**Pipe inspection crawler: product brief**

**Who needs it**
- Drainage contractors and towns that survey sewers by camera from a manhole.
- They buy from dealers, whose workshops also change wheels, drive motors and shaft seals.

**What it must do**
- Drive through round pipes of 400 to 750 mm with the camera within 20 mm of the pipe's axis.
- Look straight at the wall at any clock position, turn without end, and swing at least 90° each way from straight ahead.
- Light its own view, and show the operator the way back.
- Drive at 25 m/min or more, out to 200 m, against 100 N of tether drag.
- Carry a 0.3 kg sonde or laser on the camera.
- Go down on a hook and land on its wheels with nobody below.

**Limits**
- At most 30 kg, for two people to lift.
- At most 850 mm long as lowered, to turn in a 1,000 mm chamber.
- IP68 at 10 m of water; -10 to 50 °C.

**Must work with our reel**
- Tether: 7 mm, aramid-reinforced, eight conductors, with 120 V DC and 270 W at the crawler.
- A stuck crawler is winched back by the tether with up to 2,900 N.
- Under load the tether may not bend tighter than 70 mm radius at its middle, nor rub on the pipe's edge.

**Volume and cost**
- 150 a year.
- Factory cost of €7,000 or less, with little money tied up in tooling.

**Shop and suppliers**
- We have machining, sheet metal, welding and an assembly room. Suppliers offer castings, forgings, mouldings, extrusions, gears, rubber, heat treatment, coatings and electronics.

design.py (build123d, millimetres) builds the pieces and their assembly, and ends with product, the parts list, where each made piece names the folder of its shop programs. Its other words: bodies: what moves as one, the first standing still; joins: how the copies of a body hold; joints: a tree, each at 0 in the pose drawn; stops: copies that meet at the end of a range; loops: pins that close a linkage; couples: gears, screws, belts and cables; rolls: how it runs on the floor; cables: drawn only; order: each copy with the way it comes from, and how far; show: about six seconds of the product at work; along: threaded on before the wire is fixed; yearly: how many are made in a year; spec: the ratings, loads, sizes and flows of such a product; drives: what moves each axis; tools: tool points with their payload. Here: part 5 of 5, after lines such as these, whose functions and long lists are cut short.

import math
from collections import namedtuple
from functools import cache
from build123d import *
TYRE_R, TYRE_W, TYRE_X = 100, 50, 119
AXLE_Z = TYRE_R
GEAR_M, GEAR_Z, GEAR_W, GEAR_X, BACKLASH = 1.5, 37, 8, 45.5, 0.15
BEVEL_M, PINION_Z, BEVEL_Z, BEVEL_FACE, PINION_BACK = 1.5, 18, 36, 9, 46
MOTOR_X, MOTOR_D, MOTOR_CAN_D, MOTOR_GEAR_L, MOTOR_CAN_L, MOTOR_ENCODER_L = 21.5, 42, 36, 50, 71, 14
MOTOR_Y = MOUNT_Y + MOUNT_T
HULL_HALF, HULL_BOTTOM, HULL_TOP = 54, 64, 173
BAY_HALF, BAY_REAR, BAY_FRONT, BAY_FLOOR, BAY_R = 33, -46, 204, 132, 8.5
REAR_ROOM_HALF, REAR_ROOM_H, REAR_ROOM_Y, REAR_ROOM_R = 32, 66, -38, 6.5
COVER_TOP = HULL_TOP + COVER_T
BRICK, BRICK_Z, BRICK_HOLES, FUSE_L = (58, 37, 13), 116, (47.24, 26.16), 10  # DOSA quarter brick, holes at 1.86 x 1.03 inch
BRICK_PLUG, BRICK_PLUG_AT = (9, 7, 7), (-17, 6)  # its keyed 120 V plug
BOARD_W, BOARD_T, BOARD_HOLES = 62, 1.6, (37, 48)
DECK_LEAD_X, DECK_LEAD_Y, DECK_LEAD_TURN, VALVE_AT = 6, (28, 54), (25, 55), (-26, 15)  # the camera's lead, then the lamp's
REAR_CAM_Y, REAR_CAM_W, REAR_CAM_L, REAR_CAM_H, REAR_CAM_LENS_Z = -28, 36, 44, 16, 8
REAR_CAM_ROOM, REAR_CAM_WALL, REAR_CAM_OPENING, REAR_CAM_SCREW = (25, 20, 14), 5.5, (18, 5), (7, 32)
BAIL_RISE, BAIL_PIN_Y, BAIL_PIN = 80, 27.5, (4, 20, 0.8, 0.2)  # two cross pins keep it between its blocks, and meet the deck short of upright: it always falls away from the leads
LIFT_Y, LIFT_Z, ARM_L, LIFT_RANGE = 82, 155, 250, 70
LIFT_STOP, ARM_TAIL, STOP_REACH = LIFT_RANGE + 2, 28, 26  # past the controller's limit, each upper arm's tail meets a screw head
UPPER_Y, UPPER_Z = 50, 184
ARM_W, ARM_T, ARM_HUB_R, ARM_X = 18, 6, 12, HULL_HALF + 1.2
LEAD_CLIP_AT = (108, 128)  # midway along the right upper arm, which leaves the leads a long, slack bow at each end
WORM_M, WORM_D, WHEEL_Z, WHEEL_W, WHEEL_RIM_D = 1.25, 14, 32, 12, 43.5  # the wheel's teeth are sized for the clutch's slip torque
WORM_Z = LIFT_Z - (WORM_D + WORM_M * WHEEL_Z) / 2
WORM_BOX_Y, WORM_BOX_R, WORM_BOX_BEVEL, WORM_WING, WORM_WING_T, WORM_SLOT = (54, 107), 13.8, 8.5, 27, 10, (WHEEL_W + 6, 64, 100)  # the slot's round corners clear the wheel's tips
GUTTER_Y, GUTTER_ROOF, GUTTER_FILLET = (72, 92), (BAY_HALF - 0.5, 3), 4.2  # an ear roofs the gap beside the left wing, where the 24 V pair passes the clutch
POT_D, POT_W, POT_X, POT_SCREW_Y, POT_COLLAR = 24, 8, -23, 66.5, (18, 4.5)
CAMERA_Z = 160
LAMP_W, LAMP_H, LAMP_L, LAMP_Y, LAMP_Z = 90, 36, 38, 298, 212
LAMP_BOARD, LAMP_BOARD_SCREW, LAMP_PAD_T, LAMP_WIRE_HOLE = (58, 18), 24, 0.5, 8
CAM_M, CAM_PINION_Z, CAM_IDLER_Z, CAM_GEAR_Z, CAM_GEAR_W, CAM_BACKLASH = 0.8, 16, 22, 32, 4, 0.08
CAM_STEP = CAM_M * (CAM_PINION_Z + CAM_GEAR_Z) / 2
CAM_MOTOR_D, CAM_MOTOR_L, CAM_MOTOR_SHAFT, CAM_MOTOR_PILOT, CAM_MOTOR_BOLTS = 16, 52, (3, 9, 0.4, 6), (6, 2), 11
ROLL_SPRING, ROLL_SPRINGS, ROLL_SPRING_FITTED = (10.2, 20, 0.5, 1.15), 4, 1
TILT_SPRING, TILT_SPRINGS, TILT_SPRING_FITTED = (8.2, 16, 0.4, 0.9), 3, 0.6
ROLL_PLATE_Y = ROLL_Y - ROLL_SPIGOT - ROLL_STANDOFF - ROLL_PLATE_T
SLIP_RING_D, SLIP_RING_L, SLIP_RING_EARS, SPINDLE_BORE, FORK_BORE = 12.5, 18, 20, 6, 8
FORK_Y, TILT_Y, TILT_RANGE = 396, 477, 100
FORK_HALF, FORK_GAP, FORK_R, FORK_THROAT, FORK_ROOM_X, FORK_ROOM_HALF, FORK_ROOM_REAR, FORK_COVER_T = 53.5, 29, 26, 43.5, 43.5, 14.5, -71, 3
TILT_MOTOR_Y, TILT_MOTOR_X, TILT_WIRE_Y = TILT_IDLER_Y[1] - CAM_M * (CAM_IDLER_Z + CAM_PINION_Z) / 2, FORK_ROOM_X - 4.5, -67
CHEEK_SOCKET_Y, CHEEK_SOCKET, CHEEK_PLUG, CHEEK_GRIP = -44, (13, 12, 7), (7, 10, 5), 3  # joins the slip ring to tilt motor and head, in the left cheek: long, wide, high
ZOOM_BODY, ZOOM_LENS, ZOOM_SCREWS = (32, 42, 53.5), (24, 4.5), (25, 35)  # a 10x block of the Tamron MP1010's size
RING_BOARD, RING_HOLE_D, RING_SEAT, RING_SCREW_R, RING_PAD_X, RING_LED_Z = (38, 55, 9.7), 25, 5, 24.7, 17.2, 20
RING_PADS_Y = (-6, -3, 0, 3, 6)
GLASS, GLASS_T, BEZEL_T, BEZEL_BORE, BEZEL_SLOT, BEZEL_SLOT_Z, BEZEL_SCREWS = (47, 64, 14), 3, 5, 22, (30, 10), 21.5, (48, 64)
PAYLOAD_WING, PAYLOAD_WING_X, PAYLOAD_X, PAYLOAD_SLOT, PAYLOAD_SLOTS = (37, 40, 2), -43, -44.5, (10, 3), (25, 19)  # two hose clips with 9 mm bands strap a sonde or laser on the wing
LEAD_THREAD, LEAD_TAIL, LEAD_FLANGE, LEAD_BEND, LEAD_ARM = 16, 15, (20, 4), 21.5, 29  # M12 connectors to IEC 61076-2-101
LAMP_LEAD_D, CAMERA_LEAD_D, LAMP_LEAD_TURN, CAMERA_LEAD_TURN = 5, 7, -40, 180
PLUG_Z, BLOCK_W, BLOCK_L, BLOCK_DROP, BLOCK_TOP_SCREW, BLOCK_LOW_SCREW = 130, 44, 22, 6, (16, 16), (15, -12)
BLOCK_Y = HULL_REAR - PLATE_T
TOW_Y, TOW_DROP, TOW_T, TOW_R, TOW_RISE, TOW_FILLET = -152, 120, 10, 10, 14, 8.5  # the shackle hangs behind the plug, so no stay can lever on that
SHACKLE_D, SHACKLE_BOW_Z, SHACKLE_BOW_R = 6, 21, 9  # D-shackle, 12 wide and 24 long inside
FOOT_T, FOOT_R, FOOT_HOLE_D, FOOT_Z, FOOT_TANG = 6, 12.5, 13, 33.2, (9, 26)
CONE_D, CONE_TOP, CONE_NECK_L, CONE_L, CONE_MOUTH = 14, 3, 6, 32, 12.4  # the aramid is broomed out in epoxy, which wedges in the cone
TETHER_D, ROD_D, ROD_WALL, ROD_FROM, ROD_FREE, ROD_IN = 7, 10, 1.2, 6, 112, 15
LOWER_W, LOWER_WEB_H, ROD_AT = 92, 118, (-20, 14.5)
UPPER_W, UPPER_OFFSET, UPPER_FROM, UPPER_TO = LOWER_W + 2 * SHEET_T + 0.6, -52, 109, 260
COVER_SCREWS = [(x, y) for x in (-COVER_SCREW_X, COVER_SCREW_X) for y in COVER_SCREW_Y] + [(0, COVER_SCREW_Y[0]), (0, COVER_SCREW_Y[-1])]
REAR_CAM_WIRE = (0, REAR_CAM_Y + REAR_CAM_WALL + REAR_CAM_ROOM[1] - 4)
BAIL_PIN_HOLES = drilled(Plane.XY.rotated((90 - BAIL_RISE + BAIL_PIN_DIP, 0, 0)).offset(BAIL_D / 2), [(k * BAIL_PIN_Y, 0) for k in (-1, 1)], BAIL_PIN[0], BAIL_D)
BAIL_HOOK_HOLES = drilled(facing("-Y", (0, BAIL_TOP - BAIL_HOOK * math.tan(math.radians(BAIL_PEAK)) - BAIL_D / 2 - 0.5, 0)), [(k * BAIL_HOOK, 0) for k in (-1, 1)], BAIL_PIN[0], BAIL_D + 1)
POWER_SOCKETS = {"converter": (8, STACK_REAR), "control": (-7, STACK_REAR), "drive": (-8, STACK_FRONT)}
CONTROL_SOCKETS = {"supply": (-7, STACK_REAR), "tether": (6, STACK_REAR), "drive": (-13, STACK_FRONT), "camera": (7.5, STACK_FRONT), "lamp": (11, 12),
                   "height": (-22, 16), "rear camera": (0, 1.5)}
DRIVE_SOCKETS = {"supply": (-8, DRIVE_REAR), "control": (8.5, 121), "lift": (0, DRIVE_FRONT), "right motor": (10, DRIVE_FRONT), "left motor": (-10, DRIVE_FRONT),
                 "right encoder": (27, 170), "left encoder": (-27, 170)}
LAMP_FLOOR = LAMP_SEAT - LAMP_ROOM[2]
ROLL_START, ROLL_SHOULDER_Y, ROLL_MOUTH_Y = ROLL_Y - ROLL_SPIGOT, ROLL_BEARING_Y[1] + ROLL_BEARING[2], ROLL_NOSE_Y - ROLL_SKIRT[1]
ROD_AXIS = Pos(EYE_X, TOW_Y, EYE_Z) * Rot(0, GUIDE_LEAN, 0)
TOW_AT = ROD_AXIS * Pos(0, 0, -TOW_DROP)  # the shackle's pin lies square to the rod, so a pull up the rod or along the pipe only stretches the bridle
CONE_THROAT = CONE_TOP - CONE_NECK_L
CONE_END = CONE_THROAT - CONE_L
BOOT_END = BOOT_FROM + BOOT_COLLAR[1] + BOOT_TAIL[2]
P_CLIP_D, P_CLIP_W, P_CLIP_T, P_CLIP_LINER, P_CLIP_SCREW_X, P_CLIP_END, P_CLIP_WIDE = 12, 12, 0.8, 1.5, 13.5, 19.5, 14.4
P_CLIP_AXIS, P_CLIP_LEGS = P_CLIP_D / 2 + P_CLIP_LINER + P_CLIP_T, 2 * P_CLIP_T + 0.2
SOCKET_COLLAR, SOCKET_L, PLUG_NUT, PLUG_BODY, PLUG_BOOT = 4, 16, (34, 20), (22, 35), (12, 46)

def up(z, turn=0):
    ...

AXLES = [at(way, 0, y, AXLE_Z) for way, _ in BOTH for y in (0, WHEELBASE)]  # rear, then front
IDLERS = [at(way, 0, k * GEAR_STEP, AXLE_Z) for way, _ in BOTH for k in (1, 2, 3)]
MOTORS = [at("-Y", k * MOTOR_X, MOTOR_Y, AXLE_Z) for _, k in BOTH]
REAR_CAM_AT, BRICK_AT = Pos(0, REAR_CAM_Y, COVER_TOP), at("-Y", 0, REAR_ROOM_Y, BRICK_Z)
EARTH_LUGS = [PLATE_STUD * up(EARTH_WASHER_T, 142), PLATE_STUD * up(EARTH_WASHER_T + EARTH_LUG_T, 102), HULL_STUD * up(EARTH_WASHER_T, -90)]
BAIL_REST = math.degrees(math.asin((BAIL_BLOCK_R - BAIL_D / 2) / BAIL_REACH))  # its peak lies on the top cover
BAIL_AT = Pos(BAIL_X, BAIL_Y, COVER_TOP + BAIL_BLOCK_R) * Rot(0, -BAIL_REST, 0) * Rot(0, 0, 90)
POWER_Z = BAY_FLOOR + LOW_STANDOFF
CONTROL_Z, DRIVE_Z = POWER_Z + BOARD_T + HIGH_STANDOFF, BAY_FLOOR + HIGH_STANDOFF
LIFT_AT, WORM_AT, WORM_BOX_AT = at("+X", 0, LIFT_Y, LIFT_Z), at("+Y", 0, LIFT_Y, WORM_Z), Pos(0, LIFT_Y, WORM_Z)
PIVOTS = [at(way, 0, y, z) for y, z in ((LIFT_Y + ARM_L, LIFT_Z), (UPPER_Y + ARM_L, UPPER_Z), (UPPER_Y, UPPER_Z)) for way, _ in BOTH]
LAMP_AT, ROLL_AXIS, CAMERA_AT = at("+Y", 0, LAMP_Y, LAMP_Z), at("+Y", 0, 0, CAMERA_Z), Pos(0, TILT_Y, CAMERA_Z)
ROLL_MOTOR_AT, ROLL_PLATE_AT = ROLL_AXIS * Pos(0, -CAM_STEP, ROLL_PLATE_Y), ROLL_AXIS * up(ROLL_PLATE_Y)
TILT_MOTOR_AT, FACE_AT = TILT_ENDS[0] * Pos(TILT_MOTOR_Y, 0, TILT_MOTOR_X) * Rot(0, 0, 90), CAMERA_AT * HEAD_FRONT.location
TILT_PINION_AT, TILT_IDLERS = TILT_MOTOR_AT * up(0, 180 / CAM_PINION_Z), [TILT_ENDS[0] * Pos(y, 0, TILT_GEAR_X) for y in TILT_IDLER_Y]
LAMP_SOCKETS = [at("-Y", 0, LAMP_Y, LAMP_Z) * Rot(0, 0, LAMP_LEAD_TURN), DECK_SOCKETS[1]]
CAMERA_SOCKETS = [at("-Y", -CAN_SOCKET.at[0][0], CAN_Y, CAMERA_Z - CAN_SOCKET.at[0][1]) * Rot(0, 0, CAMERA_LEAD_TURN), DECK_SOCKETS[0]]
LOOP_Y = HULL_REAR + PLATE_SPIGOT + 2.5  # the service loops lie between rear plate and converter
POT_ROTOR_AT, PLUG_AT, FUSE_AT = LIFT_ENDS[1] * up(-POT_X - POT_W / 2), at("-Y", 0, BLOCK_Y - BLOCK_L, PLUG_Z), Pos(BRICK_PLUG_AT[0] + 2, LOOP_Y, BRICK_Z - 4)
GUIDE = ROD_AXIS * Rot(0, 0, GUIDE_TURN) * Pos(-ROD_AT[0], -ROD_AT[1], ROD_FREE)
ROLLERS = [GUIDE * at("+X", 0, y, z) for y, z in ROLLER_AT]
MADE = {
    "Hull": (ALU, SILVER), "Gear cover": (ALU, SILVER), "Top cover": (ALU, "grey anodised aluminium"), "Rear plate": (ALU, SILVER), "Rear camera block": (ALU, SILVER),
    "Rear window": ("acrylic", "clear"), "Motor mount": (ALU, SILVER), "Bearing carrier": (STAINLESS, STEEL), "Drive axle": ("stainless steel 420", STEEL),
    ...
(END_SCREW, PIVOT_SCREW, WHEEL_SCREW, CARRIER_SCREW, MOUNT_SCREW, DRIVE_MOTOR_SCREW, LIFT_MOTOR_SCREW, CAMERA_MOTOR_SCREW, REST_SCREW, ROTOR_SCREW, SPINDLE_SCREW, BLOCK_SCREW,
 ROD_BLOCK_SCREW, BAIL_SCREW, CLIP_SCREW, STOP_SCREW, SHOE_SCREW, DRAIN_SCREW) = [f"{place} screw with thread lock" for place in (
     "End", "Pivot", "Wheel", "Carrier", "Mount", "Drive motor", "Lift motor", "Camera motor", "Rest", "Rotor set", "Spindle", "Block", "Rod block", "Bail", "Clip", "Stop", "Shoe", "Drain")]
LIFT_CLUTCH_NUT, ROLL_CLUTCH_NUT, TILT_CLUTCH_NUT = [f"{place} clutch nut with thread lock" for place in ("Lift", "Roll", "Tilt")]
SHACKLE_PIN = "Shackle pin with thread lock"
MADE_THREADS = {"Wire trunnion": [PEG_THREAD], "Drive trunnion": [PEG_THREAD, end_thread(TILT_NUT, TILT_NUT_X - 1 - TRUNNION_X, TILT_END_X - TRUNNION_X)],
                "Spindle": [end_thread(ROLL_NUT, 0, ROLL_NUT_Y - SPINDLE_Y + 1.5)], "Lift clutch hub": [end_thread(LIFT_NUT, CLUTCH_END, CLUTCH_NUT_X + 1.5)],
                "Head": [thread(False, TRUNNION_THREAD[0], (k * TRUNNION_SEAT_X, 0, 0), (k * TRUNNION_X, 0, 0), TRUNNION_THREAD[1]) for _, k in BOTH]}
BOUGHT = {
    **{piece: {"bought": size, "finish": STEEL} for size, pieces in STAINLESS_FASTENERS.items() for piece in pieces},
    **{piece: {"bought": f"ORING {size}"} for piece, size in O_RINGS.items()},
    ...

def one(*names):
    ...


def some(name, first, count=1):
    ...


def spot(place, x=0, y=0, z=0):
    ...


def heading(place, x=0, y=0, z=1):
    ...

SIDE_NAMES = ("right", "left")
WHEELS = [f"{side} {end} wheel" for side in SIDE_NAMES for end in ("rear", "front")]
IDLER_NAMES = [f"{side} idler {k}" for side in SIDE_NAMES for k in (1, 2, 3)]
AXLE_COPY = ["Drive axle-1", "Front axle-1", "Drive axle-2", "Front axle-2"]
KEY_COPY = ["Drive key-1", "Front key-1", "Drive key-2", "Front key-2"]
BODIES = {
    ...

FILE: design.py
    **{name: [AXLE_COPY[i], KEY_COPY[i], *[f"{piece}-{i + 1}" for piece in ("Axle gear", "Hub key", "Hub spacer", "Rim", "Tyre")], *some("Axle bearing inner ring", 2 * i + 1, 2),
              *some(WHEEL_SCREW, 4 * i + 1, 4), *[f"{piece}-{i + k}" for piece in ("End washer", END_SCREW) for k in (1, 5)], *some("Bevel wheel", i // 2 + 1, 1 - i % 2)] for i, name in enumerate(WHEELS)},
    **{name: [f"Idler gear-{i + 1}", f"Idler bush-{i + 1}"] for i, name in enumerate(IDLER_NAMES)},
    **{f"{side} motor shaft": [f"{piece}-{i + 1}" for piece in ("Drive motor shaft", "Bevel pinion", "Pinion bearing inner ring")] for i, side in enumerate(SIDE_NAMES)},
    "worm": one("Worm", "Lift motor shaft") + some("Worm bearing inner ring", 1, 2),
    "lower arms": one("Lift shaft", "Worm wheel", "Lift clutch hub", "Lift clutch plate", LIFT_CLUTCH_NUT, "Wheel pin", "Lift potentiometer rotor", ROTOR_SCREW) + some("Lift clutch spring", 1, 2)
    + some("Lower arm", 1, 2) + some("Pivot bush", 1, 2) + some("End washer", 9, 2) + some(END_SCREW, 9, 2),
    "right upper arm": ["Upper arm-1", "Pivot bush-3", "Pivot bush-5", *[copy for piece in ("Lead clip", "Lead clip liner", CLIP_SCREW) for copy in some(piece, 1, 2)]],
    "left upper arm": ["Upper arm-2", "Pivot bush-4", "Pivot bush-6"], "bail": one("Lifting bail") + some("Bail pin", 1, 4),
    "cradle": one("Cradle", "Lamp housing", "Lamp board", "Lamp O-ring", "Lamp window", "Lamp bezel", "Camera can", "Roll housing", "Can O-ring", "Roll circlip",
                  "Roll motor plate", "Camera motor", "Slip ring", "Lamp thermal pad", "Lamp socket", "Lamp plug", "Camera socket", "Camera plug", "Desiccant") + ["Fill valve-2"]
    + [copy for piece, count in (("Pivot sleeve", 4), (PIVOT_SCREW, 4), ("Lamp screw", 2), ("Lamp board screw", 2), ("Lamp bezel screw", 2), ("Can screw", 2),
                                 ("Camera locking screw", 4), ("Roll bearing outer ring", 2), ("Roll seal", 2), ("Roll standoff", 3), ("Roll plate screw", 3), (CAMERA_MOTOR_SCREW, 2), ("Slip ring screw", 2))
       for copy in some(piece, 1, count)],
    "roll pinion": one("Camera motor shaft", "Camera pinion"),
    "fork": one("Fork", "Spindle", "Roll gear", "Roll pressure plate", ROLL_CLUTCH_NUT, "Roll spacer", "Slip ring rotor", "Spindle O-ring", "Cheek socket", "Cheek plug")
    + ["Camera motor-2"] + some(CAMERA_MOTOR_SCREW, 3, 2)
    + [copy for piece, count in (("Roll bearing inner ring", 2), (SPINDLE_SCREW, 4), ("Fork cover", 2), ("Fork O-ring", 2), ("Fork cover screw", 14), ("Tilt bearing outer ring", 2),
                                 ("Roll friction washer", 2), ("Roll clutch spring", ROLL_SPRINGS), ("Tilt idler pin", 2), ("Tilt seal", 4))
       for copy in some(piece, 1, count)],
    "tilt idler 1": ["Tilt idler-1"], "tilt idler 2": ["Tilt idler-2"], "tilt pinion": ["Camera motor shaft-2", "Camera pinion-2"],
    "head": one("Head", "Drive trunnion", "Wire trunnion", "Tilt gear", "Tilt pressure plate", TILT_CLUTCH_NUT, "Ring light board", "Zoom camera", "Lens hood", "Window O-ring", "Camera window", "Bezel")
    + some("Tilt clutch spring", 1, TILT_SPRINGS) + some("Tilt bearing inner ring", 1, 2) + some("Tilt friction washer", 1, 2) + some("Ring light screw", 1, 6) + some("Bezel screw", 1, 4),
    "shackle": one("Shackle", SHACKLE_PIN),
    "bridle": some("Bridle stay", 1, 2) + one("Bridle foot", "Tether eye", "Tether cone", "Tether potting", "Guide rod", "Bend relief"),
    "tether guide": one("Rod block", "Lower guide frame", "Upper guide frame", "Guide shoe", "Lower roller bolt", "Upper roller bolt", "Roller wing nut") + some("Roller sleeve", 1, 2)
    + some(ROD_BLOCK_SCREW, 1, 2) + some(SHOE_SCREW, 1, 2) + some("Frame bolt", 1, 2) + some("Frame nut", 1, 3),
    "lower roller": ["Guide roller-1"], "upper roller": ["Guide roller-2"]}

PRESSED = [
    *[(f"Axle bearing inner ring-{k + 1}", AXLE_COPY[k // 2]) for k in range(8)], *[(f"Axle seal-{k + 1}", f"Bearing carrier-{k // 2 + 1}") for k in range(8)],
    *[(f"Idler pin-{k + 1}", f"Gear cover-{k // 3 + 1}") for k in range(6)], *[(f"Idler bush-{k}", f"Idler gear-{k}") for k in range(1, 7)],
    *[(copy, "Hull-1") for copy in some("Gear cover dowel", 1, 4) + some("Mount dowel", 1, 4) + some("Lift seal", 1, 4) + some("Lift bush", 1, 2)],
    *[(f"Pinion bearing inner ring-{k}", f"Bevel pinion-{k}") for k in (1, 2)],
    *[(f"{piece}-{k}", f"{seat}-1") for piece, seat in (("Worm bearing inner ring", "Worm"), ("Roll bearing inner ring", "Spindle"), ("Roll seal", "Roll housing"), ("Tilt idler pin", "Fork"))
      for k in (1, 2)],
    *zip(some("Pivot bush", 1, 6), some("Lower arm", 1, 2) + 2 * some("Upper arm", 1, 2)),
    *zip(some("Tilt bearing inner ring", 1, 2), one("Drive trunnion", "Wire trunnion")),
    *[(copy, "Fork-1") for copy in some("Tilt seal", 1, 4)], *[(copy, "Lifting bail-1") for copy in some("Bail pin", 1, 4)],
    one("Wheel pin", "Lift shaft"), one("Wheel pin", "Lift clutch hub")]
JOINS = [*[[*pair, "press"] for pair in PRESSED], *[[f"Tyre-{k}", f"Rim-{k}", "overmould"] for k in range(1, 5)], [*one("Rear camera", "Rear camera block"), "glue"],
         *[[f"{piece}-{k}", f"{seat}-{k}", "glue"] for piece, seat in (("Camera pinion", "Camera motor shaft"), ("Pinion bearing outer ring", "Motor mount")) for k in (1, 2)],  # retaining compound
         *[[*one(piece, "Head"), "glue"] for piece in ("Drive trunnion", "Wire trunnion")],  # likewise, on thread and pilot
         [*one("Slip ring rotor", "Spindle"), "glue"], [*one("Tether potting", "Tether cone"), "glue"], [*one("Lens hood", "Ring light board"), "glue"],  # soft silicone; cast in place; self-adhesive
         [*one("Cheek socket", "Fork"), "glue"], [*one("Desiccant", "Camera can"), "glue"], [*one("Bend relief", "Guide rod"), "glue"],  # two on adhesive tape; polyurethane sealant
         *[[stay, end, "weld"] for stay in some("Bridle stay", 1, 2) for end in one("Bridle foot", "Tether eye")], *[[*one(piece, "Tether eye"), "weld"] for piece in ("Guide rod", "Tether cone")]]  # TIG


def hinge(name, on, place, axis, moves=None, **more):
    return {"name": name, "type": "hinge", "on": on, "moves": moves or name, "at": spot(place), "axis": axis, **more}


X, Y, Z, FORWARD_ROLL = [1, 0, 0], [0, 1, 0], [0, 0, 1], [-1, 0, 0]
JOINTS = [
    *[hinge(name, "hull", place * up(TYRE_X), FORWARD_ROLL) for name, place in zip(WHEELS, AXLES)],
    *[hinge(name, "hull", place * up(GEAR_X), FORWARD_ROLL) for name, place in zip(IDLER_NAMES, IDLERS)],
    *[hinge(f"{side} motor shaft", "hull", place, Y) for side, place in zip(SIDE_NAMES, MOTORS)],
    hinge("lift", "hull", LIFT_AT, X, "lower arms", range=[0, LIFT_STOP]), hinge("worm", "hull", WORM_AT, Y),
    hinge("cradle", "lower arms", PIVOTS[0], X), *[hinge(f"{side} upper arm", "hull", PIVOTS[4 + i] * up(ARM_X), X) for i, side in enumerate(SIDE_NAMES)],
    hinge("camera roll", "cradle", ROLL_AXIS * up(ROLL_SHOULDER_Y), Y, "fork"), hinge("roll pinion", "cradle", ROLL_MOTOR_AT, Y),
    hinge("camera tilt", "fork", CAMERA_AT, X, "head", range=[-TILT_RANGE, TILT_RANGE]),
    *[hinge(f"tilt idler {k + 1}", "fork", place, X) for k, place in enumerate(TILT_IDLERS)], hinge("tilt pinion", "fork", TILT_MOTOR_AT, X),
    hinge("bail", "hull", BAIL_AT, Y, range=[0, round(BAIL_REST + BAIL_RISE, 1)], holds_by="hand"),
    hinge("shackle", "hull", TOW_AT, heading(TOW_AT, 1, 0, 0), slack=True, holds_by="load"),  # the taut tether holds shackle and bridle in its line
    {"name": "bridle", "type": "ball", "on": "shackle", "moves": "bridle", "at": spot(TOW_AT, z=SHACKLE_BOW_Z + SHACKLE_BOW_R), "axis": heading(TOW_AT), "slack": True, "holds_by": "load"},
    # The guide rides down the manhole on the rod's end. Its rope keeps it at the pipe's mouth, where the tether runs between its rollers and round its shoe, and the crawler drives off without it.
    {"name": "tether guide", "type": "turn-slide", "on": "bridle", "moves": "tether guide", "at": spot(ROD_AXIS, z=ROD_FREE), "axis": heading(ROD_AXIS), "range": [0, BOOT_END + 5], "loose": True},
    *[hinge(name, "tether guide", place, heading(place)) for name, place in zip(("lower roller", "upper roller"), ROLLERS)]]


def mesh(follows, drive, ratio, follower, driver):
    return {"follows": follows, "drive": drive, "ratio": ratio, "between": [follower, driver]}


def side_train(i):
    shafts, gears = [WHEELS[2 * i], *IDLER_NAMES[3 * i:3 * i + 3], WHEELS[2 * i + 1]], [f"Axle gear-{2 * i + 1}", *some("Idler gear", 3 * i + 1, 3), f"Axle gear-{2 * i + 2}"]
    return [mesh(f"{SIDE_NAMES[i]} motor shaft", shafts[0], (1 - 2 * i) * BEVEL_Z / PINION_Z, f"Bevel pinion-{i + 1}", f"Bevel wheel-{i + 1}"),
            *[mesh(shafts[k + 1], shafts[k], -1, gears[k + 1], gears[k]) for k in range(4)]]


CAM_RATIO = CAM_GEAR_Z / CAM_PINION_Z
COUPLES = [*side_train(0), *side_train(1), mesh("worm", "lift", -WHEEL_Z, "Worm-1", "Worm wheel-1"), mesh("roll pinion", "camera roll", -CAM_RATIO, "Camera pinion-1", "Roll gear-1"),
           mesh("tilt idler 1", "camera tilt", -CAM_GEAR_Z / CAM_IDLER_Z, "Tilt idler-1", "Tilt gear-1"), mesh("tilt idler 2", "tilt idler 1", -1, "Tilt idler-2", "Tilt idler-1"),
           mesh("tilt pinion", "tilt idler 2", -CAM_IDLER_Z / CAM_PINION_Z, "Camera pinion-2", "Tilt idler-2")]


# ---------------------------------------------------------------- order of assembly
def put(copies, way=None, travel=30, **more):
    copies = [copies] if isinstance(copies, str) else copies
    return {"put": copies, **({"from": way, "travel": travel} if way else {}), **more}


def group(name, *steps):
    return {"group": name, "steps": list(steps)}


def back(way):
    return [-v for v in way]


def bearing(place, k):
    return [f"{place} bearing inner ring-{k}", f"{place} bearing outer ring-{k}"]


def carrier_steps(i):
    out, n = heading(AXLES[i]), i + 1
    return [group(f"axle {n}", put(AXLE_COPY[i]), put(bearing("Axle", 2 * n - 1), back(out), 45), put(bearing("Axle", 2 * n), out, 55), put(KEY_COPY[i], heading(AXLES[i], 1, 0, 0), 20)),
            group(f"carrier {n}", put(f"Bearing carrier-{n}"), put(f"Axle seal-{2 * n - 1}", out, 20), put(f"Axle seal-{2 * n}", out, 12), put(f"@axle {n}", back(out), 75),
                  put(f"Carrier circlip-{n}", back(out), 35), put(f"Carrier O-ring-{n}", back(out), 40))]


def side_steps(i):
    out, n, axles = heading(AXLES[2 * i]), i + 1, (2 * i + 1, 2 * i + 2)
    return [*carrier_steps(2 * i), *carrier_steps(2 * i + 1), *[group(f"idler {k}", put(f"Idler gear-{k}"), put(f"Idler bush-{k}", out, 12)) for k in range(3 * i + 1, 3 * i + 4)],
            group(f"{SIDE_NAMES[i]} side", put(f"Gear cover-{n}"), put(some("Idler pin", 3 * i + 1, 3), back(out), 12), *[put(f"@carrier {k}", out, 45) for k in axles],
                  put(some(CARRIER_SCREW, 8 * i + 1, 8), out, 45), put([f"Axle gear-{k}" for k in axles], back(out), 30),
                  *[put(f"@idler {k}", back(out), 30) for k in range(3 * i + 1, 3 * i + 4)], put(some("Idler circlip", 3 * i + 1, 3), back(out), 15),
                  put(f"Bevel wheel-{n}", back(out), 20), put([f"End washer-{k}" for k in axles], back(out), 20), put([f"{END_SCREW}-{k}" for k in axles], back(out), 30),
                  put(f"Gear cover O-ring-{n}", back(out), 35))]


def closing_steps(i):
    out, n = heading(AXLES[2 * i]), i + 1
    return [group(f"pinion {n}", put(f"Bevel pinion-{n}"), put(bearing("Pinion", n), Y, 15)),
            group(f"motor {n}", put(f"Motor mount-{n}"), put([f"Drive motor-{n}", f"Drive motor shaft-{n}"], Y, 30),
                  put(some(DRIVE_MOTOR_SCREW, 4 * i + 1, 4), back(Y), 35), put(f"@pinion {n}", back(Y), 25)),
            put(f"@motor {n}", out, 60), put(some("Mount dowel", 2 * i + 1, 2), Z, 60), put(some(MOUNT_SCREW, 2 * i + 1, 2), Z, 60),
            put(some("Gear cover dowel", 2 * i + 1, 2), out, 12), put(f"@{SIDE_NAMES[i]} side", out, 40), put(some("Gear cover screw", 12 * i + 1, 12), out, 25),
            put([f"{REST_SCREW}-{n}", f"{STOP_SCREW}-{n}"], out, 15)]


def seal_steps(i):
    """Over the shaft's nose, once that is in."""
    out, n = heading(AXLES[2 * i]), i + 1
    return [put(f"Lift seal-{2 * n - 1}", out, 30), put(f"Lift seal-{2 * n}", out, 25), put(f"Lift bush-{n}", out, 15)]


def arm_steps(i):
    out, n = heading(AXLES[2 * i]), i + 1
    clips = [*[put([f"Lead clip-{k}", f"Lead clip liner-{k}"], back(X), 10) for k in (1, 2)], put(some(CLIP_SCREW, 1, 2), back(X), 12)]  # with both leads laid in them
    return [group(f"lower arm {n}", put(f"Lower arm-{n}"), put(f"Pivot bush-{n}", back(out), 8)),
            group(f"upper arm {n}", put(f"Upper arm-{n}"), put([f"Pivot bush-{n + 2}", f"Pivot bush-{n + 4}"], back(out), 8), *clips * (i == 0)),
            put(f"@lower arm {n}", out, 15), put(f"End washer-{n + 8}", out, 10), put(f"{END_SCREW}-{n + 8}", out, 20), put(f"@upper arm {n}", out, 15),
            put(f"Pivot sleeve-{n + 4}", out, 15), put(f"{PIVOT_SCREW}-{n + 4}", out, 20)]


def cheek_steps(n, out):
    return [put(f"Fork O-ring-{n}", out, 10), put(f"Fork cover-{n}", out, 10), put(some("Fork cover screw", 7 * n - 6, 7), out, 15)]


def wheel_steps(i):
    out, n = heading(AXLES[i]), i + 1
    return [group(f"wheel {n}", put(f"Rim-{n}"), put(f"Tyre-{n}", in_place="poured")),  # vulcanised on in the press
            put(f"Hub key-{n}", heading(AXLES[i], 1, 0, 0), 20), put(f"Hub spacer-{n}", out, 60),
            put(f"End washer-{n + 4}", out, 10), put(f"{END_SCREW}-{n + 4}", out, 20), put(f"@wheel {n}", out, 40), put(some(WHEEL_SCREW, 4 * i + 1, 4), out, 45)]


GUIDE_X, GUIDE_Y, GUIDE_Z = heading(GUIDE, 1, 0, 0), heading(GUIDE, 0, 1, 0), heading(GUIDE)
ORDER = [
    *side_steps(0), *side_steps(1),
    group("worm shaft", put("Worm-1"), put(bearing("Worm", 1), back(Y), 10), put(bearing("Worm", 2), Y, 10)),
    group("lift motor", put("Lift motor plate-1"), put(one("Lift motor", "Lift motor shaft"), Y, 25), put(some(LIFT_MOTOR_SCREW, 1, 4), back(Y), 25)),
    group("worm unit", put("Worm housing-1"), put("@worm shaft", Y, 55), put("Worm shim-1", Y, 10), put("@lift motor", Y, 20), put(some("Motor plate screw", 1, 2), Y, 20)),
    group("lift clutch", put("Lift clutch hub-1"), *[put(copy, back(X), 25) for copy in (*one("Worm wheel", "Lift clutch plate"), *some("Lift clutch spring", 1, 2), *one(LIFT_CLUTCH_NUT))]),
    group("stern", put("Rear plate-1"), put("Block O-ring-1", back(Y), 10), put("Connector block-1", back(Y), 15), put(some(BLOCK_SCREW, 1, 4), back(Y), 35),
          put("Tether socket-1", back(Y), 80), put("Tether fuse-1", Y, 20), *[put(copy, Y, 15) for copy in ("Earth washer-1", *some("Earth terminal", 1, 2), "Earth screw-1")],
          put("Rear plate O-ring-1", Y, 10)),
    group("rear camera", put("Rear camera block-1"), put("Rear camera-1", path=[[0, 4, 0], [0, 0, -20]]), *[put(copy, back(Y), 10) for copy in one("Rear window O-ring", "Rear window", "Rear bezel")],
          put(some("Rear bezel screw", 1, 2), back(Y), 15), put("Rear camera O-ring-1", back(Z), 10)),
    group("bail", put("Lifting bail-1"), put("Bail block-1", path=[[0, 28, 0], [40, 0, 0]]), put("Bail block-2", path=[[0, -28, 0], [40, 0, 0]]),
          put(some("Bail pin", 1, 2), heading(BAIL_AT * BAIL_PIN_HOLES.plane.location), 15),
          put(some("Bail pin", 3, 2), back(heading(BAIL_AT * BAIL_HOOK_HOLES.plane.location)), 25)),
    group("lid", put("Top cover-1"), put("@rear camera", Z, 15), put(some("Rear camera screw", 1, 2), back(Z), 20), put(["Lamp socket-2", "Camera socket-2", "Fill valve-1"], Z, 20),
          put("Top cover O-ring-1", back(Z), 10)),
    group("lamp", put("Lamp housing-1"), put("Lamp socket-1", back(Y), 20), put("Lamp thermal pad-1", Y, 20), put("Lamp board-1", Y, 20), put(some("Lamp board screw", 1, 2), Y, 20), put("Lamp O-ring-1", Y, 10),
          put("Lamp window-1", Y, 10), put("Lamp bezel-1", Y, 10), put(some("Lamp bezel screw", 1, 2), Y, 15)),
    group("optics", put("Ring light board-1"), put("Zoom camera-1", back(Y), 10), put(some("Ring light screw", 1, 4), Y, 10)),
    *[group(f"trunnion {k}", put(copy), put(bearing("Tilt", k), back(way), 30)) for k, copy, way in ((1, "Drive trunnion-1", X), (2, "Wire trunnion-1", back(X)))],
    group("fork", put("Fork-1"), *[put(f"Tilt seal-{k}", way, 30) for k, way in enumerate((X, X, back(X), back(X)), 1)],
          put(["Camera motor-2", "Camera motor shaft-2"], back(X), 105), put(some(CAMERA_MOTOR_SCREW, 3, 2), X, 20), put(some("Tilt idler pin", 1, 2), X, 20),
          put("Head-1", Y, 80), put("@trunnion 1", X, 40), put("@trunnion 2", back(X), 40),  # while the head is empty and open
          *[put(copy, X, 12) for copy in ("Tilt friction washer-1", "Tilt gear-1", "Tilt friction washer-2", "Tilt pressure plate-1", *some("Tilt clutch spring", 1, TILT_SPRINGS),
                                          *one(TILT_CLUTCH_NUT), *some("Tilt idler", 1, 2), "Camera pinion-2")],
          *cheek_steps(1, X),
          put("@optics", Y, 65), put(some("Ring light screw", 5, 2), Y, 15),  # its crimped leads go ahead, from inside out through the wire trunnion
          *[put(copy, Y, 10) for copy in one("Lens hood", "Window O-ring", "Camera window", "Bezel")], put(some("Bezel screw", 1, 4), Y, 15),
          put("Spindle O-ring-1", back(Y), 10), put("Spindle-1", back(Y), 10), put(some(SPINDLE_SCREW, 1, 4), back(Y), 70)),  # over a draw cord that lies ready to the left cheek
    group("roll drive", put("Roll motor plate-1"), put(one("Camera motor", "Camera motor shaft"), back(Y), 15), put(some(CAMERA_MOTOR_SCREW, 1, 2), Y, 15), put("Camera pinion-1", Y, 10),
          put(one("Slip ring", "Slip ring rotor"), back(Y), 20), put(some("Slip ring screw", 1, 2), back(Y), 25)),
    group("can", put("Camera can-1"), put(["Camera socket-1", "Fill valve-2"], back(Y), 20), put("Desiccant-1", Y, 80)),  # its lead is plugged to the slip ring's just before the can slides on
    group("camera", put("Roll housing-1"), put("Roll seal-1", Y, 25), put("Roll seal-2", Y, 15), put("@fork", Y, 65),
          put(bearing("Roll", 2), back(Y), 45), put("Roll spacer-1", back(Y), 35), put(bearing("Roll", 1), back(Y), 20), put("Roll circlip-1", back(Y), 12),
          *[put(copy, back(Y), 15) for copy in ("Roll friction washer-1", "Roll gear-1", "Roll friction washer-2", "Roll pressure plate-1", *some("Roll clutch spring", 1, ROLL_SPRINGS),
                                                *one(ROLL_CLUTCH_NUT))],
          put(some("Roll standoff", 1, 3), back(Y), 15), put("@roll drive", back(Y), 20), put(some("Roll plate screw", 1, 3), back(Y), 20),  # the cord draws the rotor's leads into the open cheek
          put(one("Cheek socket", "Cheek plug"), back(X), 15), *cheek_steps(2, back(X)),  # the contacts are clicked into their shells and these mated; the left cover goes on last
          put("Can O-ring-1", back(Y), 75), put("@can", back(Y), 75), put(some("Can screw", 1, 2), Y, 15)),
    group("eye", put("Tether eye-1"), put("Tether cone-1", back(GUIDE_Z), 20)),
    group("bridle", put("Bridle foot-1"), put(some("Bridle stay", 1, 2), GUIDE_Z, 20), put("@eye", GUIDE_Z, 50), put("Guide rod-1", GUIDE_Z, 15),
          put("Bend relief-1", GUIDE_Z, 15), put("Tether potting-1", in_place="poured"),
          put("Shackle-1", turn={"at": spot(TOW_AT, z=SHACKLE_BOW_Z), "axis": Y, "angle": 90}, path=[heading(TOW_AT, z=FOOT_Z - SHACKLE_BOW_Z - SHACKLE_BOW_R), heading(TOW_AT, 35, 0, 0)])),
    *[group(f"roller {k}", put(f"Guide roller-{k}"), put(f"Roller sleeve-{k}", GUIDE_X, 90)) for k in (1, 2)],
    group("guide frame", put("Lower guide frame-1"), put("Rod block-1", GUIDE_Y, 40), put(some(ROD_BLOCK_SCREW, 1, 2), back(GUIDE_Y), 15), *[put(f"@roller {k}", GUIDE_Y, 50) for k in (1, 2)],
          put("Upper guide frame-1", back(GUIDE_Y), 40), put(one("Lower roller bolt", "Upper roller bolt", "Frame bolt"), GUIDE_X, 115), put("Frame bolt-2", back(GUIDE_X), 20),
          put(some("Frame nut", 1, 2) + one("Roller wing nut"), back(GUIDE_X), 15), put("Frame nut-3", GUIDE_X, 15),
          put("Guide shoe-1", GUIDE_Z, 90), put(some(SHOE_SCREW, 1, 2), back(GUIDE_Y), 15)),
    put("Hull-1"), *[put(copy, back(Z), 15) for copy in one("Drain washer", DRAIN_SCREW)], *closing_steps(0), *closing_steps(1),
    put("@worm unit", Z, 65), put(some("Worm housing screw", 1, 4), Z, 55),  # its ear comes down over the 24 V pair, which is laid along the left wall first
    put(one("Lift potentiometer", "Lift potentiometer rotor"), Z, 40), put("Potentiometer screw-1", Z, 45),
    put("@lift clutch", Z, 45), put("Lift shaft-1", X, 125), put("Wheel pin-1", Z, 35), put(f"{ROTOR_SCREW}-1", Z, 20), *seal_steps(0), *seal_steps(1),
    *[put(copy, Z, 50) for copy in ("Earth washer-2", "Earth terminal-3", "Earth screw-2")],
    put("Converter-1", back(Y), 30), put(some("Converter screw", 1, 4), back(Y), 35),  # on thermal paste
    put(some("Low standoff", 1, 4) + some("High standoff", 5, 4), Z, 50),
    put(one("Power board", "Drive board"), Z, 40), put(some("High standoff", 1, 4), Z, 45), put("Control board-1", Z, 25), put(some("Board screw", 1, 8), Z, 35),
    put("@stern", back(Y), 15), put(some("Rear plate screw", 1, 6), back(Y), 20), put("@lid", Z, 15),  # each is plugged in while it is held ajar on its service loops
    put(some("Top cover screw", 1, len(COVER_SCREWS)), Z, 20), put("@bail", Z, 15), put(some(BAIL_SCREW, 1, 4), Z, 20),
    put(some("Pivot lug", 1, 2), Z, 20), put(some("Lug screw", 1, 4), Z, 25), *arm_steps(0), *arm_steps(1), put("Cradle-1", Y, 60),
    *[put([f"{piece}-{k}", f"{piece}-{k + 2}"], way, 20) for k, way in ((1, X), (2, back(X))) for piece in ("Pivot sleeve", PIVOT_SCREW)],
    put("@lamp", Z, 15), put(some("Lamp screw", 1, 2), Z, 50), put("@camera", Y, 100), put(some("Camera locking screw", 1, 4), Y, 25), put(one("Lamp plug", "Camera plug"), back(Y), 8.6),
    put(["Lamp plug-2", "Camera plug-2"], Z, 10),
    *[step for i in range(4) for step in wheel_steps(i)],
    put("Tether plug-1", back(Y), 35), put("@bridle", back(Y), 25), put(f"{SHACKLE_PIN}-1", heading(TOW_AT, -1, 0, 0), 30),
    put("@guide frame", GUIDE_Z, BOOT_END + 5)]  # with its lower roller out it goes over the tether sideways, and slides down onto the rod


def wire(d, colour, *way):
    """A cable along corner points, bent round at each; a body's name among them holds for the points after it."""
    body, corner, through = "hull", [], []
    for step in way:
        body = step if isinstance(step, str) else body
        corner += [] if isinstance(step, str) else [(body, Vector(*step))]
    runs = [(b - a).normalized() for (_, a), (_, b) in zip(corner, corner[1:])]
    for (body, point), come, go in zip(corner, runs[:1] + runs, runs + runs[-1:]):
        reach = 3.2 * d * math.tan(math.radians(come.get_angle(go)) / 2)
        for place, run in [(point - come * reach, come), (point + go * reach, go)][reach < 0.01:]:
            through.append([body, [round(v, 2) for v in place], [round(v, 4) for v in run]])
    return {"d": d, "finish": f"{colour} rubber", "through": through}


def socket(sockets, name, board_z, high, aside=0):
    return Vector(sockets[name][0] + aside, sockets[name][1], board_z + BOARD_T + high)


def power(name, high=4.6, aside=0):
    return socket(POWER_SOCKETS, name, POWER_Z, high, aside)


def control(name, high=2.8):
    return socket(CONTROL_SOCKETS, name, CONTROL_Z, high)


def drive(name, high=4.6, aside=0):
    return socket(DRIVE_SOCKETS, name, DRIVE_Z, high, aside)


PLUG_TOP, PLUG_IN, ROOF, POLES = 6, Vector(0, 11), HULL_TOP - 3.5, (("red", -2), ("black", 2))
SOCKET_Y, BRICK_TOP = BLOCK_Y - BLOCK_L + 14, BRICK_Z + BRICK[1] / 2
MOTOR_END = MOTOR_Y + MOTOR_GEAR_L + MOTOR_CAN_L + MOTOR_ENCODER_L + 2
SLIP_RING_Y, ROTOR_Y, CROSS_Y, DUCT_X = ROLL_PLATE_Y - SLIP_RING_L, ROLL_PLATE_Y + 11.2, TILT_Y + TILT_WIRE_Y, -FORK_ROOM_X - CHEEK_SOCKET[2] / 2
CHEEK_PLUG_Y, WIRE_STEP = TILT_Y + CHEEK_SOCKET_Y + CHEEK_SOCKET[0] + CHEEK_GRIP, 1.1
ROLL_PLUG_Y = ROLL_PLATE_Y - CAM_MOTOR_L + 1.5
SLACK_LOOP, EARTH = [(0, TOW_Y - 39, PLUG_Z), (13, TOW_Y - 74, 118), (43, TOW_Y - 54, 154)], "green and yellow"
CLIP_X, CLIP_Z, TAIL_Z = ARM_X - P_CLIP_AXIS, UPPER_Z + P_CLIP_SCREW_X, COVER_TOP - LEAD_TAIL
CAN_TAIL = Vector(spot(CAMERA_SOCKETS[0], z=-LEAD_TAIL))
CAN_LOOP = [CAN_TAIL, Vector(CAN_TAIL.X, 325, CAN_TAIL.Z), *[Vector(x, y, CAMERA_Z + 1) for x, y in ((22, 325), (22, 281), (0, 281), (0, SLIP_RING_Y))]]
# Between clips and plugs each lead bows freely, at three diameters' radius or more, from the lift's rest to its upper stop.
CAMERA_BOWS = [(56, 80, 213)], [(26, 223, 215), "cradle", (-23, 236, 224), (-40, 242, 206)]
LAMP_BOWS = [(67, 105, 201)], [(53, 228, 172), "cradle", (51, 259, 161)]


def supply_loop(aside):
    """From the tether socket down, across and up in a U, which lets the rear plate stand 80 ajar, and into the converter's plug; the fuse stands in the U's far leg."""
    x, low, y = BRICK_PLUG_AT[0] - aside, BRICK_Z - 15.5 - aside, REAR_ROOM_Y - BRICK_PLUG_AT[1]
    return ([(aside, SOCKET_Y, PLUG_Z - 4), (aside, LOOP_Y, PLUG_Z - 4), (aside, LOOP_Y, low), (x, LOOP_Y, low)],
            [(x, LOOP_Y, BRICK_TOP + 18), (x, y, BRICK_TOP + 18), (x, y, BRICK_TOP + BRICK_PLUG[1])])


def out_of(socket_at, *reaches):
    """Points on the line of an angled plug's cable."""
    return [spot(socket_at, LEAD_ARM + reach, 0, LEAD_BEND) for reach in reaches]


def lead(d, sockets, bows, rise, *reaches):
    """From the deck through both clips to the cradle; reaches: to the first bend off the deck's plug, the rear clip, the front clip and the cradle's plug."""
    clips = [(CLIP_X, UPPER_Y + y + k * (P_CLIP_WIDE / 2 + reach), CLIP_Z + rise) for y, k, reach in zip(LEAD_CLIP_AT, (-1, 1), reaches[1:])]
    return wire(d, "light grey", *out_of(sockets[1], 0, reaches[0]), *bows[0], "right upper arm", *clips, *bows[1], *out_of(sockets[0], reaches[3], 0))


def through_gutter(aside):
    """The 24 V pair keeps clear of the clutch: across behind the worm housing, down the left wall under its ear, and back across ahead of it."""
    start, end = power("drive", aside=2 * aside), drive("supply", aside=2 * aside)  # the outer ways of three
    x, behind, ahead, low = 3 - BAY_HALF + 0.6 * aside, WORM_BOX_Y[0] + 0.1, WORM_BOX_Y[1] + 0.7 - 0.6 * aside, BAY_FLOOR + 2.5
    return [start - PLUG_IN, (start.X, behind, start.Z), (x, behind, start.Z + 1.6 * (2 + aside)), (x, GUTTER_Y[0] - 3, low), (x, GUTTER_Y[1] + 3, low), (x, ahead, end.Z),
            (end.X, ahead, end.Z), end + PLUG_IN]


def to_tilt_motor(k):
    """From the cheek's plug, back beside it and into the motor's bore; k counts the leads outward."""
    y, z, low, bore = CHEEK_PLUG_Y + 3.3 + k * WIRE_STEP, CAMERA_Z - 4.4 + k * WIRE_STEP, CAMERA_Z - 11 - k * WIRE_STEP, TILT_Y + TILT_MOTOR_Y + (0.5 - k) * WIRE_STEP
    return [(DUCT_X, CHEEK_PLUG_Y, z), (DUCT_X, y, z), (DUCT_X, y, low), (DUCT_X, bore, low), (DUCT_X, bore, CAMERA_Z - 4.5), (TILT_MOTOR_X - CAM_MOTOR_L, bore, CAMERA_Z - 1.5)]

# Rails. Tether: 120 V, 2.5 A from the surface unit, whose stop button and insulation monitor cut it, through a 4 A fuse; on silence on CAN the controller stops all bridges.
#   Its eight pins: +120 V, return, earth, CAN high and low, video plus and minus, signal ground. Earth goes to the socket's shell and to bare metal on rear plate and hull.
#   24 V, 10 A from the converter through the power board's fuse: wheel bridges (7 A each, which the controller holds to 8 A together), lift bridge, the 12 V step-down.
#   12 V, 3 A from the power board: camera bridges, both cameras, lamp, ring light.  3.3 V, 0.5 A on the control board: logic, CAN, video driver, sensors, encoders.
# Wheel motors: a DRV8245 bridge each on the drive board, 0.75 mm2 twin; their encoders go through the drive board's link to the controller.
#   The controller sums each motor's current squared, and cuts it back when that or the bay's temperature, which the pressure sensor also gives, runs high.
# Lift motor: DRV8871 on the drive board, 0.5 mm2 twin; its potentiometer, behind the clutch, to the controller's ADC, which ends the stroke before the stop screws.
# Roll and tilt motors and their encoders: a DRV8871 each on the control board, through the camera lead; tilt, zoom camera and ring light pass the slip ring and the cheek's connector.
#   On the ring light board an inclinometer gives the head's true roll and tilt after a start or a slip, and a pressure sensor on the same bus warns when the camera loses its gas.
#   Their and the encoders' thin leads run beside those drawn
# No two unlike leads on a board share a plug: the 24 V link has three ways and the wheel motors two; the potentiometer has a JST PH and the rear camera a ZH.
# Lamp and ring light: dimmed by MOSFETs on the control board.  The hull's pressure sensor and inclinometer sit on the control board.
CABLES = [
    wire(TETHER_D, "light grey", spot(PLUG_AT, z=PLUG_BOOT[1]), *SLACK_LOOP, "bridle", spot(ROD_AXIS, z=CONE_END - 25), spot(GUIDE, *ROD_AT, UPPER_TO + 40)),
    wire(1.6, "red", *supply_loop(-2)[0], spot(FUSE_AT)), wire(1.6, "red", spot(FUSE_AT, z=FUSE_L), *supply_loop(-2)[1]), wire(1.6, "black", *sum(supply_loop(2), [])),
    wire(1.6, EARTH, (2, SOCKET_Y, PLUG_Z + 5), (2, LOOP_Y, PLUG_Z + 5), spot(EARTH_LUGS[0], 13, 0, 1.9)),
    wire(1.6, EARTH, spot(EARTH_LUGS[1], 13, 0, 1.9), (18, LOOP_Y, 124), (18, LOOP_Y, 109), (29.5, LOOP_Y, 109), (29.5, LOOP_Y, BAY_FLOOR + 4), (29.5, 118, BAY_FLOOR + 4),
         spot(EARTH_LUGS[2], 19, 0, 1.9), spot(EARTH_LUGS[2], 13, 0, 1.9)),
    wire(2, "blue", (-3, SOCKET_Y, PLUG_Z + 4), (-3, -54.5, PLUG_Z + 4), control("tether") - Vector(0, 19.5), control("tether")),
    *[wire(2.2, colour, (power("converter", aside=x).X, -46, BRICK_TOP), power("converter", aside=x) - Vector(0, 11), power("converter", aside=x) + PLUG_IN) for colour, x in POLES],
    wire(2.4, "grey", power("control", 2.8), power("control", 2.8) - Vector(0, 10), control("supply") - Vector(0, 10), control("supply")),
    *[wire(2.2, colour, *through_gutter(x)) for colour, x in POLES],
    wire(3.2, "grey", control("drive", 3.5), control("drive", 3.5) + Vector(0, 6.5), (-29.5, 68, 167.5), (-29.5, 100, 167.5), drive("control", 18.4), drive("control", PLUG_TOP)),
    *[cable for side, k in zip(SIDE_NAMES, (1, -1)) for cable in (
        wire(3, "black", drive(f"{side} motor") - PLUG_IN, drive(f"{side} motor") + Vector(0, 10), (k * 22, 196, BAY_FLOOR), (k * 22, 195, 118), (k * 19, MOTOR_END, AXLE_Z + 3.2)),
        wire(2, "grey", drive(f"{side} encoder", PLUG_TOP), drive(f"{side} encoder", 14), (k * 27, 194, DRIVE_Z + BOARD_T + 14), (k * 27, 194, 118), (k * 25, MOTOR_END, AXLE_Z + 3.2)))],
    *[wire(1.6, colour, drive("lift", 2.8, x / 2), drive("lift", 2.8, x / 2) + Vector(0, 6), (x, 192, WORM_Z + 2.5)) for colour, x in POLES],
    *[wire(1.2, colour, (POT_X + x, LIFT_Y - 7, LIFT_Z + 9.7), (POT_X + x, LIFT_Y - 14, ROOF), (POT_X + x, CONTROL_SOCKETS["height"][1], ROOF), control("height", PLUG_TOP) + Vector(x, 0))
      for colour, x in (*POLES, ("yellow", 0))],
    # flat leads, looped so that the top cover lifts 80 and the can slides off before they are unplugged
    wire(1.2, "grey", spot(REAR_CAM_AT, 0, REAR_CAM_WALL + 9, REAR_CAM_LENS_Z), (*REAR_CAM_WIRE, COVER_TOP + REAR_CAM_LENS_Z), (*REAR_CAM_WIRE, ROOF), (0, -38, ROOF), (-12, -38, ROOF),
         control("rear camera", 13.3) - Vector(12, 0), control("rear camera", 13.3), control("rear camera", PLUG_TOP)),
    wire(1.2, "grey", (DECK_LEAD_X, DECK_LEAD_Y[1], TAIL_Z), (DECK_LEAD_X, DECK_LEAD_Y[1], TAIL_Z - 4), (27.5, DECK_LEAD_Y[1], TAIL_Z - 4), (27.5, 40, ROOF), (27.5, -22, ROOF), (11, -22, ROOF),
         control("lamp", 13.3), control("lamp", PLUG_TOP)),
    wire(1.2, "grey", (DECK_LEAD_X, DECK_LEAD_Y[0], TAIL_Z), (DECK_LEAD_X, DECK_LEAD_Y[0], TAIL_Z - 4.5), (30.5, DECK_LEAD_Y[0], TAIL_Z - 4.5), (30.5, 108, ROOF), (22, 108, ROOF), (22, 62, TAIL_Z - 2),
         control("camera", 3.5) + Vector(0, 13), control("camera", 3.5)),
    *[wire(1.2, colour, "cradle", *[point + Vector(0, 0, z / 2) for point in CAN_LOOP]) for colour, z in POLES],
    lead(LAMP_LEAD_D, LAMP_SOCKETS, LAMP_BOWS, -CAMERA_LEAD_D / 2, 5, 8, 11, 17), lead(CAMERA_LEAD_D, CAMERA_SOCKETS, CAMERA_BOWS, LAMP_LEAD_D / 2, 16, 7, 13, 28),
    *[wire(1.4, colour, "cradle", (0, LAMP_Y + LEAD_TAIL, LAMP_Z - z), (0, LAMP_Y + LAMP_FLOOR + LAMP_PAD_T, LAMP_Z - z)) for colour, z in POLES],
    *[wire(1.6, colour, "cradle", (x, SLIP_RING_Y, CAMERA_Z - 4), (x, ROLL_PLUG_Y, CAMERA_Z - 4), (x, ROLL_PLUG_Y, CAMERA_Z - CAM_STEP + 1.7)) for colour, x in POLES],
    *[wire(1, colour, "fork", *[(x, y, CAMERA_Z + k * WIRE_STEP) for x, y in ((0, ROTOR_Y), (0, CROSS_Y), (DUCT_X, CROSS_Y), (DUCT_X, TILT_Y + CHEEK_SOCKET_Y))])
      for k, colour in enumerate(("red", "black", "red", "black", "blue"), -2)],
    *[wire(1, colour, "fork", *to_tilt_motor(k)) for k, colour in enumerate(("red", "black"))],
    *[wire(1, colour, "fork", *[(x, y, CAMERA_Z + k * WIRE_STEP) for x, y in ((DUCT_X, CHEEK_PLUG_Y), (DUCT_X, CHEEK_PLUG_Y + 6), (1.3 - FORK_HALF, TILT_Y))],
           "head", (-ZOOM_BODY[0] / 2, TILT_Y, CAMERA_Z + k * WIRE_STEP)) for k, colour in enumerate(("red", "black", "blue"), -1)],
    *[wire(1, colour, "head", spot(FACE_AT, ZOOM_BODY[0] / 2, y, -24), spot(FACE_AT, RING_PAD_X, y, -16), spot(FACE_AT, RING_PAD_X, y, -RING_SEAT)) for colour, y in zip(("red", "black"), RING_PADS_Y)]]

product = {
    "name": "Pipe inspection crawler robot",
    "yearly": 150,
    "pieces": {**{name: {"folder": name.lower().replace(" ", "_"), "material": material, "finish": finish, **({"threads": MADE_THREADS[name]} if name in MADE_THREADS else {})}
                  for name, (material, finish) in MADE.items()}, **BOUGHT},
    "bodies": BODIES, "joins": JOINS, "joints": JOINTS, "couples": COUPLES,
    "loops": [{"between": [f"{side} upper arm", "cradle"], "at": spot(PIVOTS[2 + i], z=ARM_X), "axis": X} for i, side in enumerate(SIDE_NAMES)],
    "stops": [{"joint": "lift", "at": 0, "between": one("Lower arm", REST_SCREW)}, {"joint": "lift", "at": LIFT_STOP, "between": one("Upper arm", STOP_SCREW)},  # the left arms likewise
              {"joint": "bail", "at": 0, "between": one("Lifting bail", "Top cover")}, {"joint": "bail", "at": round(BAIL_REST + BAIL_RISE, 1), "between": one("Bail pin", "Top cover")}],
    "rolls": {"along": Y, "wheels": [[name, f"Tyre-{i + 1}"] for i, name in enumerate(WHEELS)]},
    "drives": [*[{"joint": WHEELS[2 * i], "by": [f"Drive motor-{i + 1}", f"Drive motor shaft-{i + 1}"], "rated": 9.5, "peak": 15, "speed": 285} for i in (0, 1)],
               {"joint": "lift", "by": one("Lift motor", "Lift motor shaft"), "rated": 15, "peak": 24, "speed": 5.6},
               *[{"joint": joint, "by": [f"Camera motor-{k}", f"Camera motor shaft-{k}"], "rated": torque, "peak": 0.65, "speed": 36} for joint, k, torque in (("camera roll", 1, 0.55), ("camera tilt", 2, 0.5))]],
    "tools": [{"on": "Bezel-1", "at": spot(FACE_AT, PAYLOAD_X, 0, BEZEL_T), "payload_kg": 0.3}],
    "cables": CABLES, "order": ORDER,
    "show": [{"move": {"roll": 300}, "seconds": 1.5}, {"move": {"lift": LIFT_RANGE}, "light": True, "seconds": 1.5}, {"move": {"camera tilt": 90}, "seconds": 1},
             {"move": {"camera roll": 360}, "seconds": 2, "steady": True}, {"move": {"camera tilt": 0, "lift": 0, "roll": 450}, "seconds": 1.5}],
    "spec": {"grams": 22000,
             "volts": 120, "watts": 270, "ip": 68, "loads": [{"on": "Tether potting-1", "newtons": 2900, "way": GUIDE_Z, "at": spot(ROD_AXIS, z=CONE_THROAT - CONE_L / 2)}],
             "celsius": [-10, 50], "use": "outdoor, wet"}}
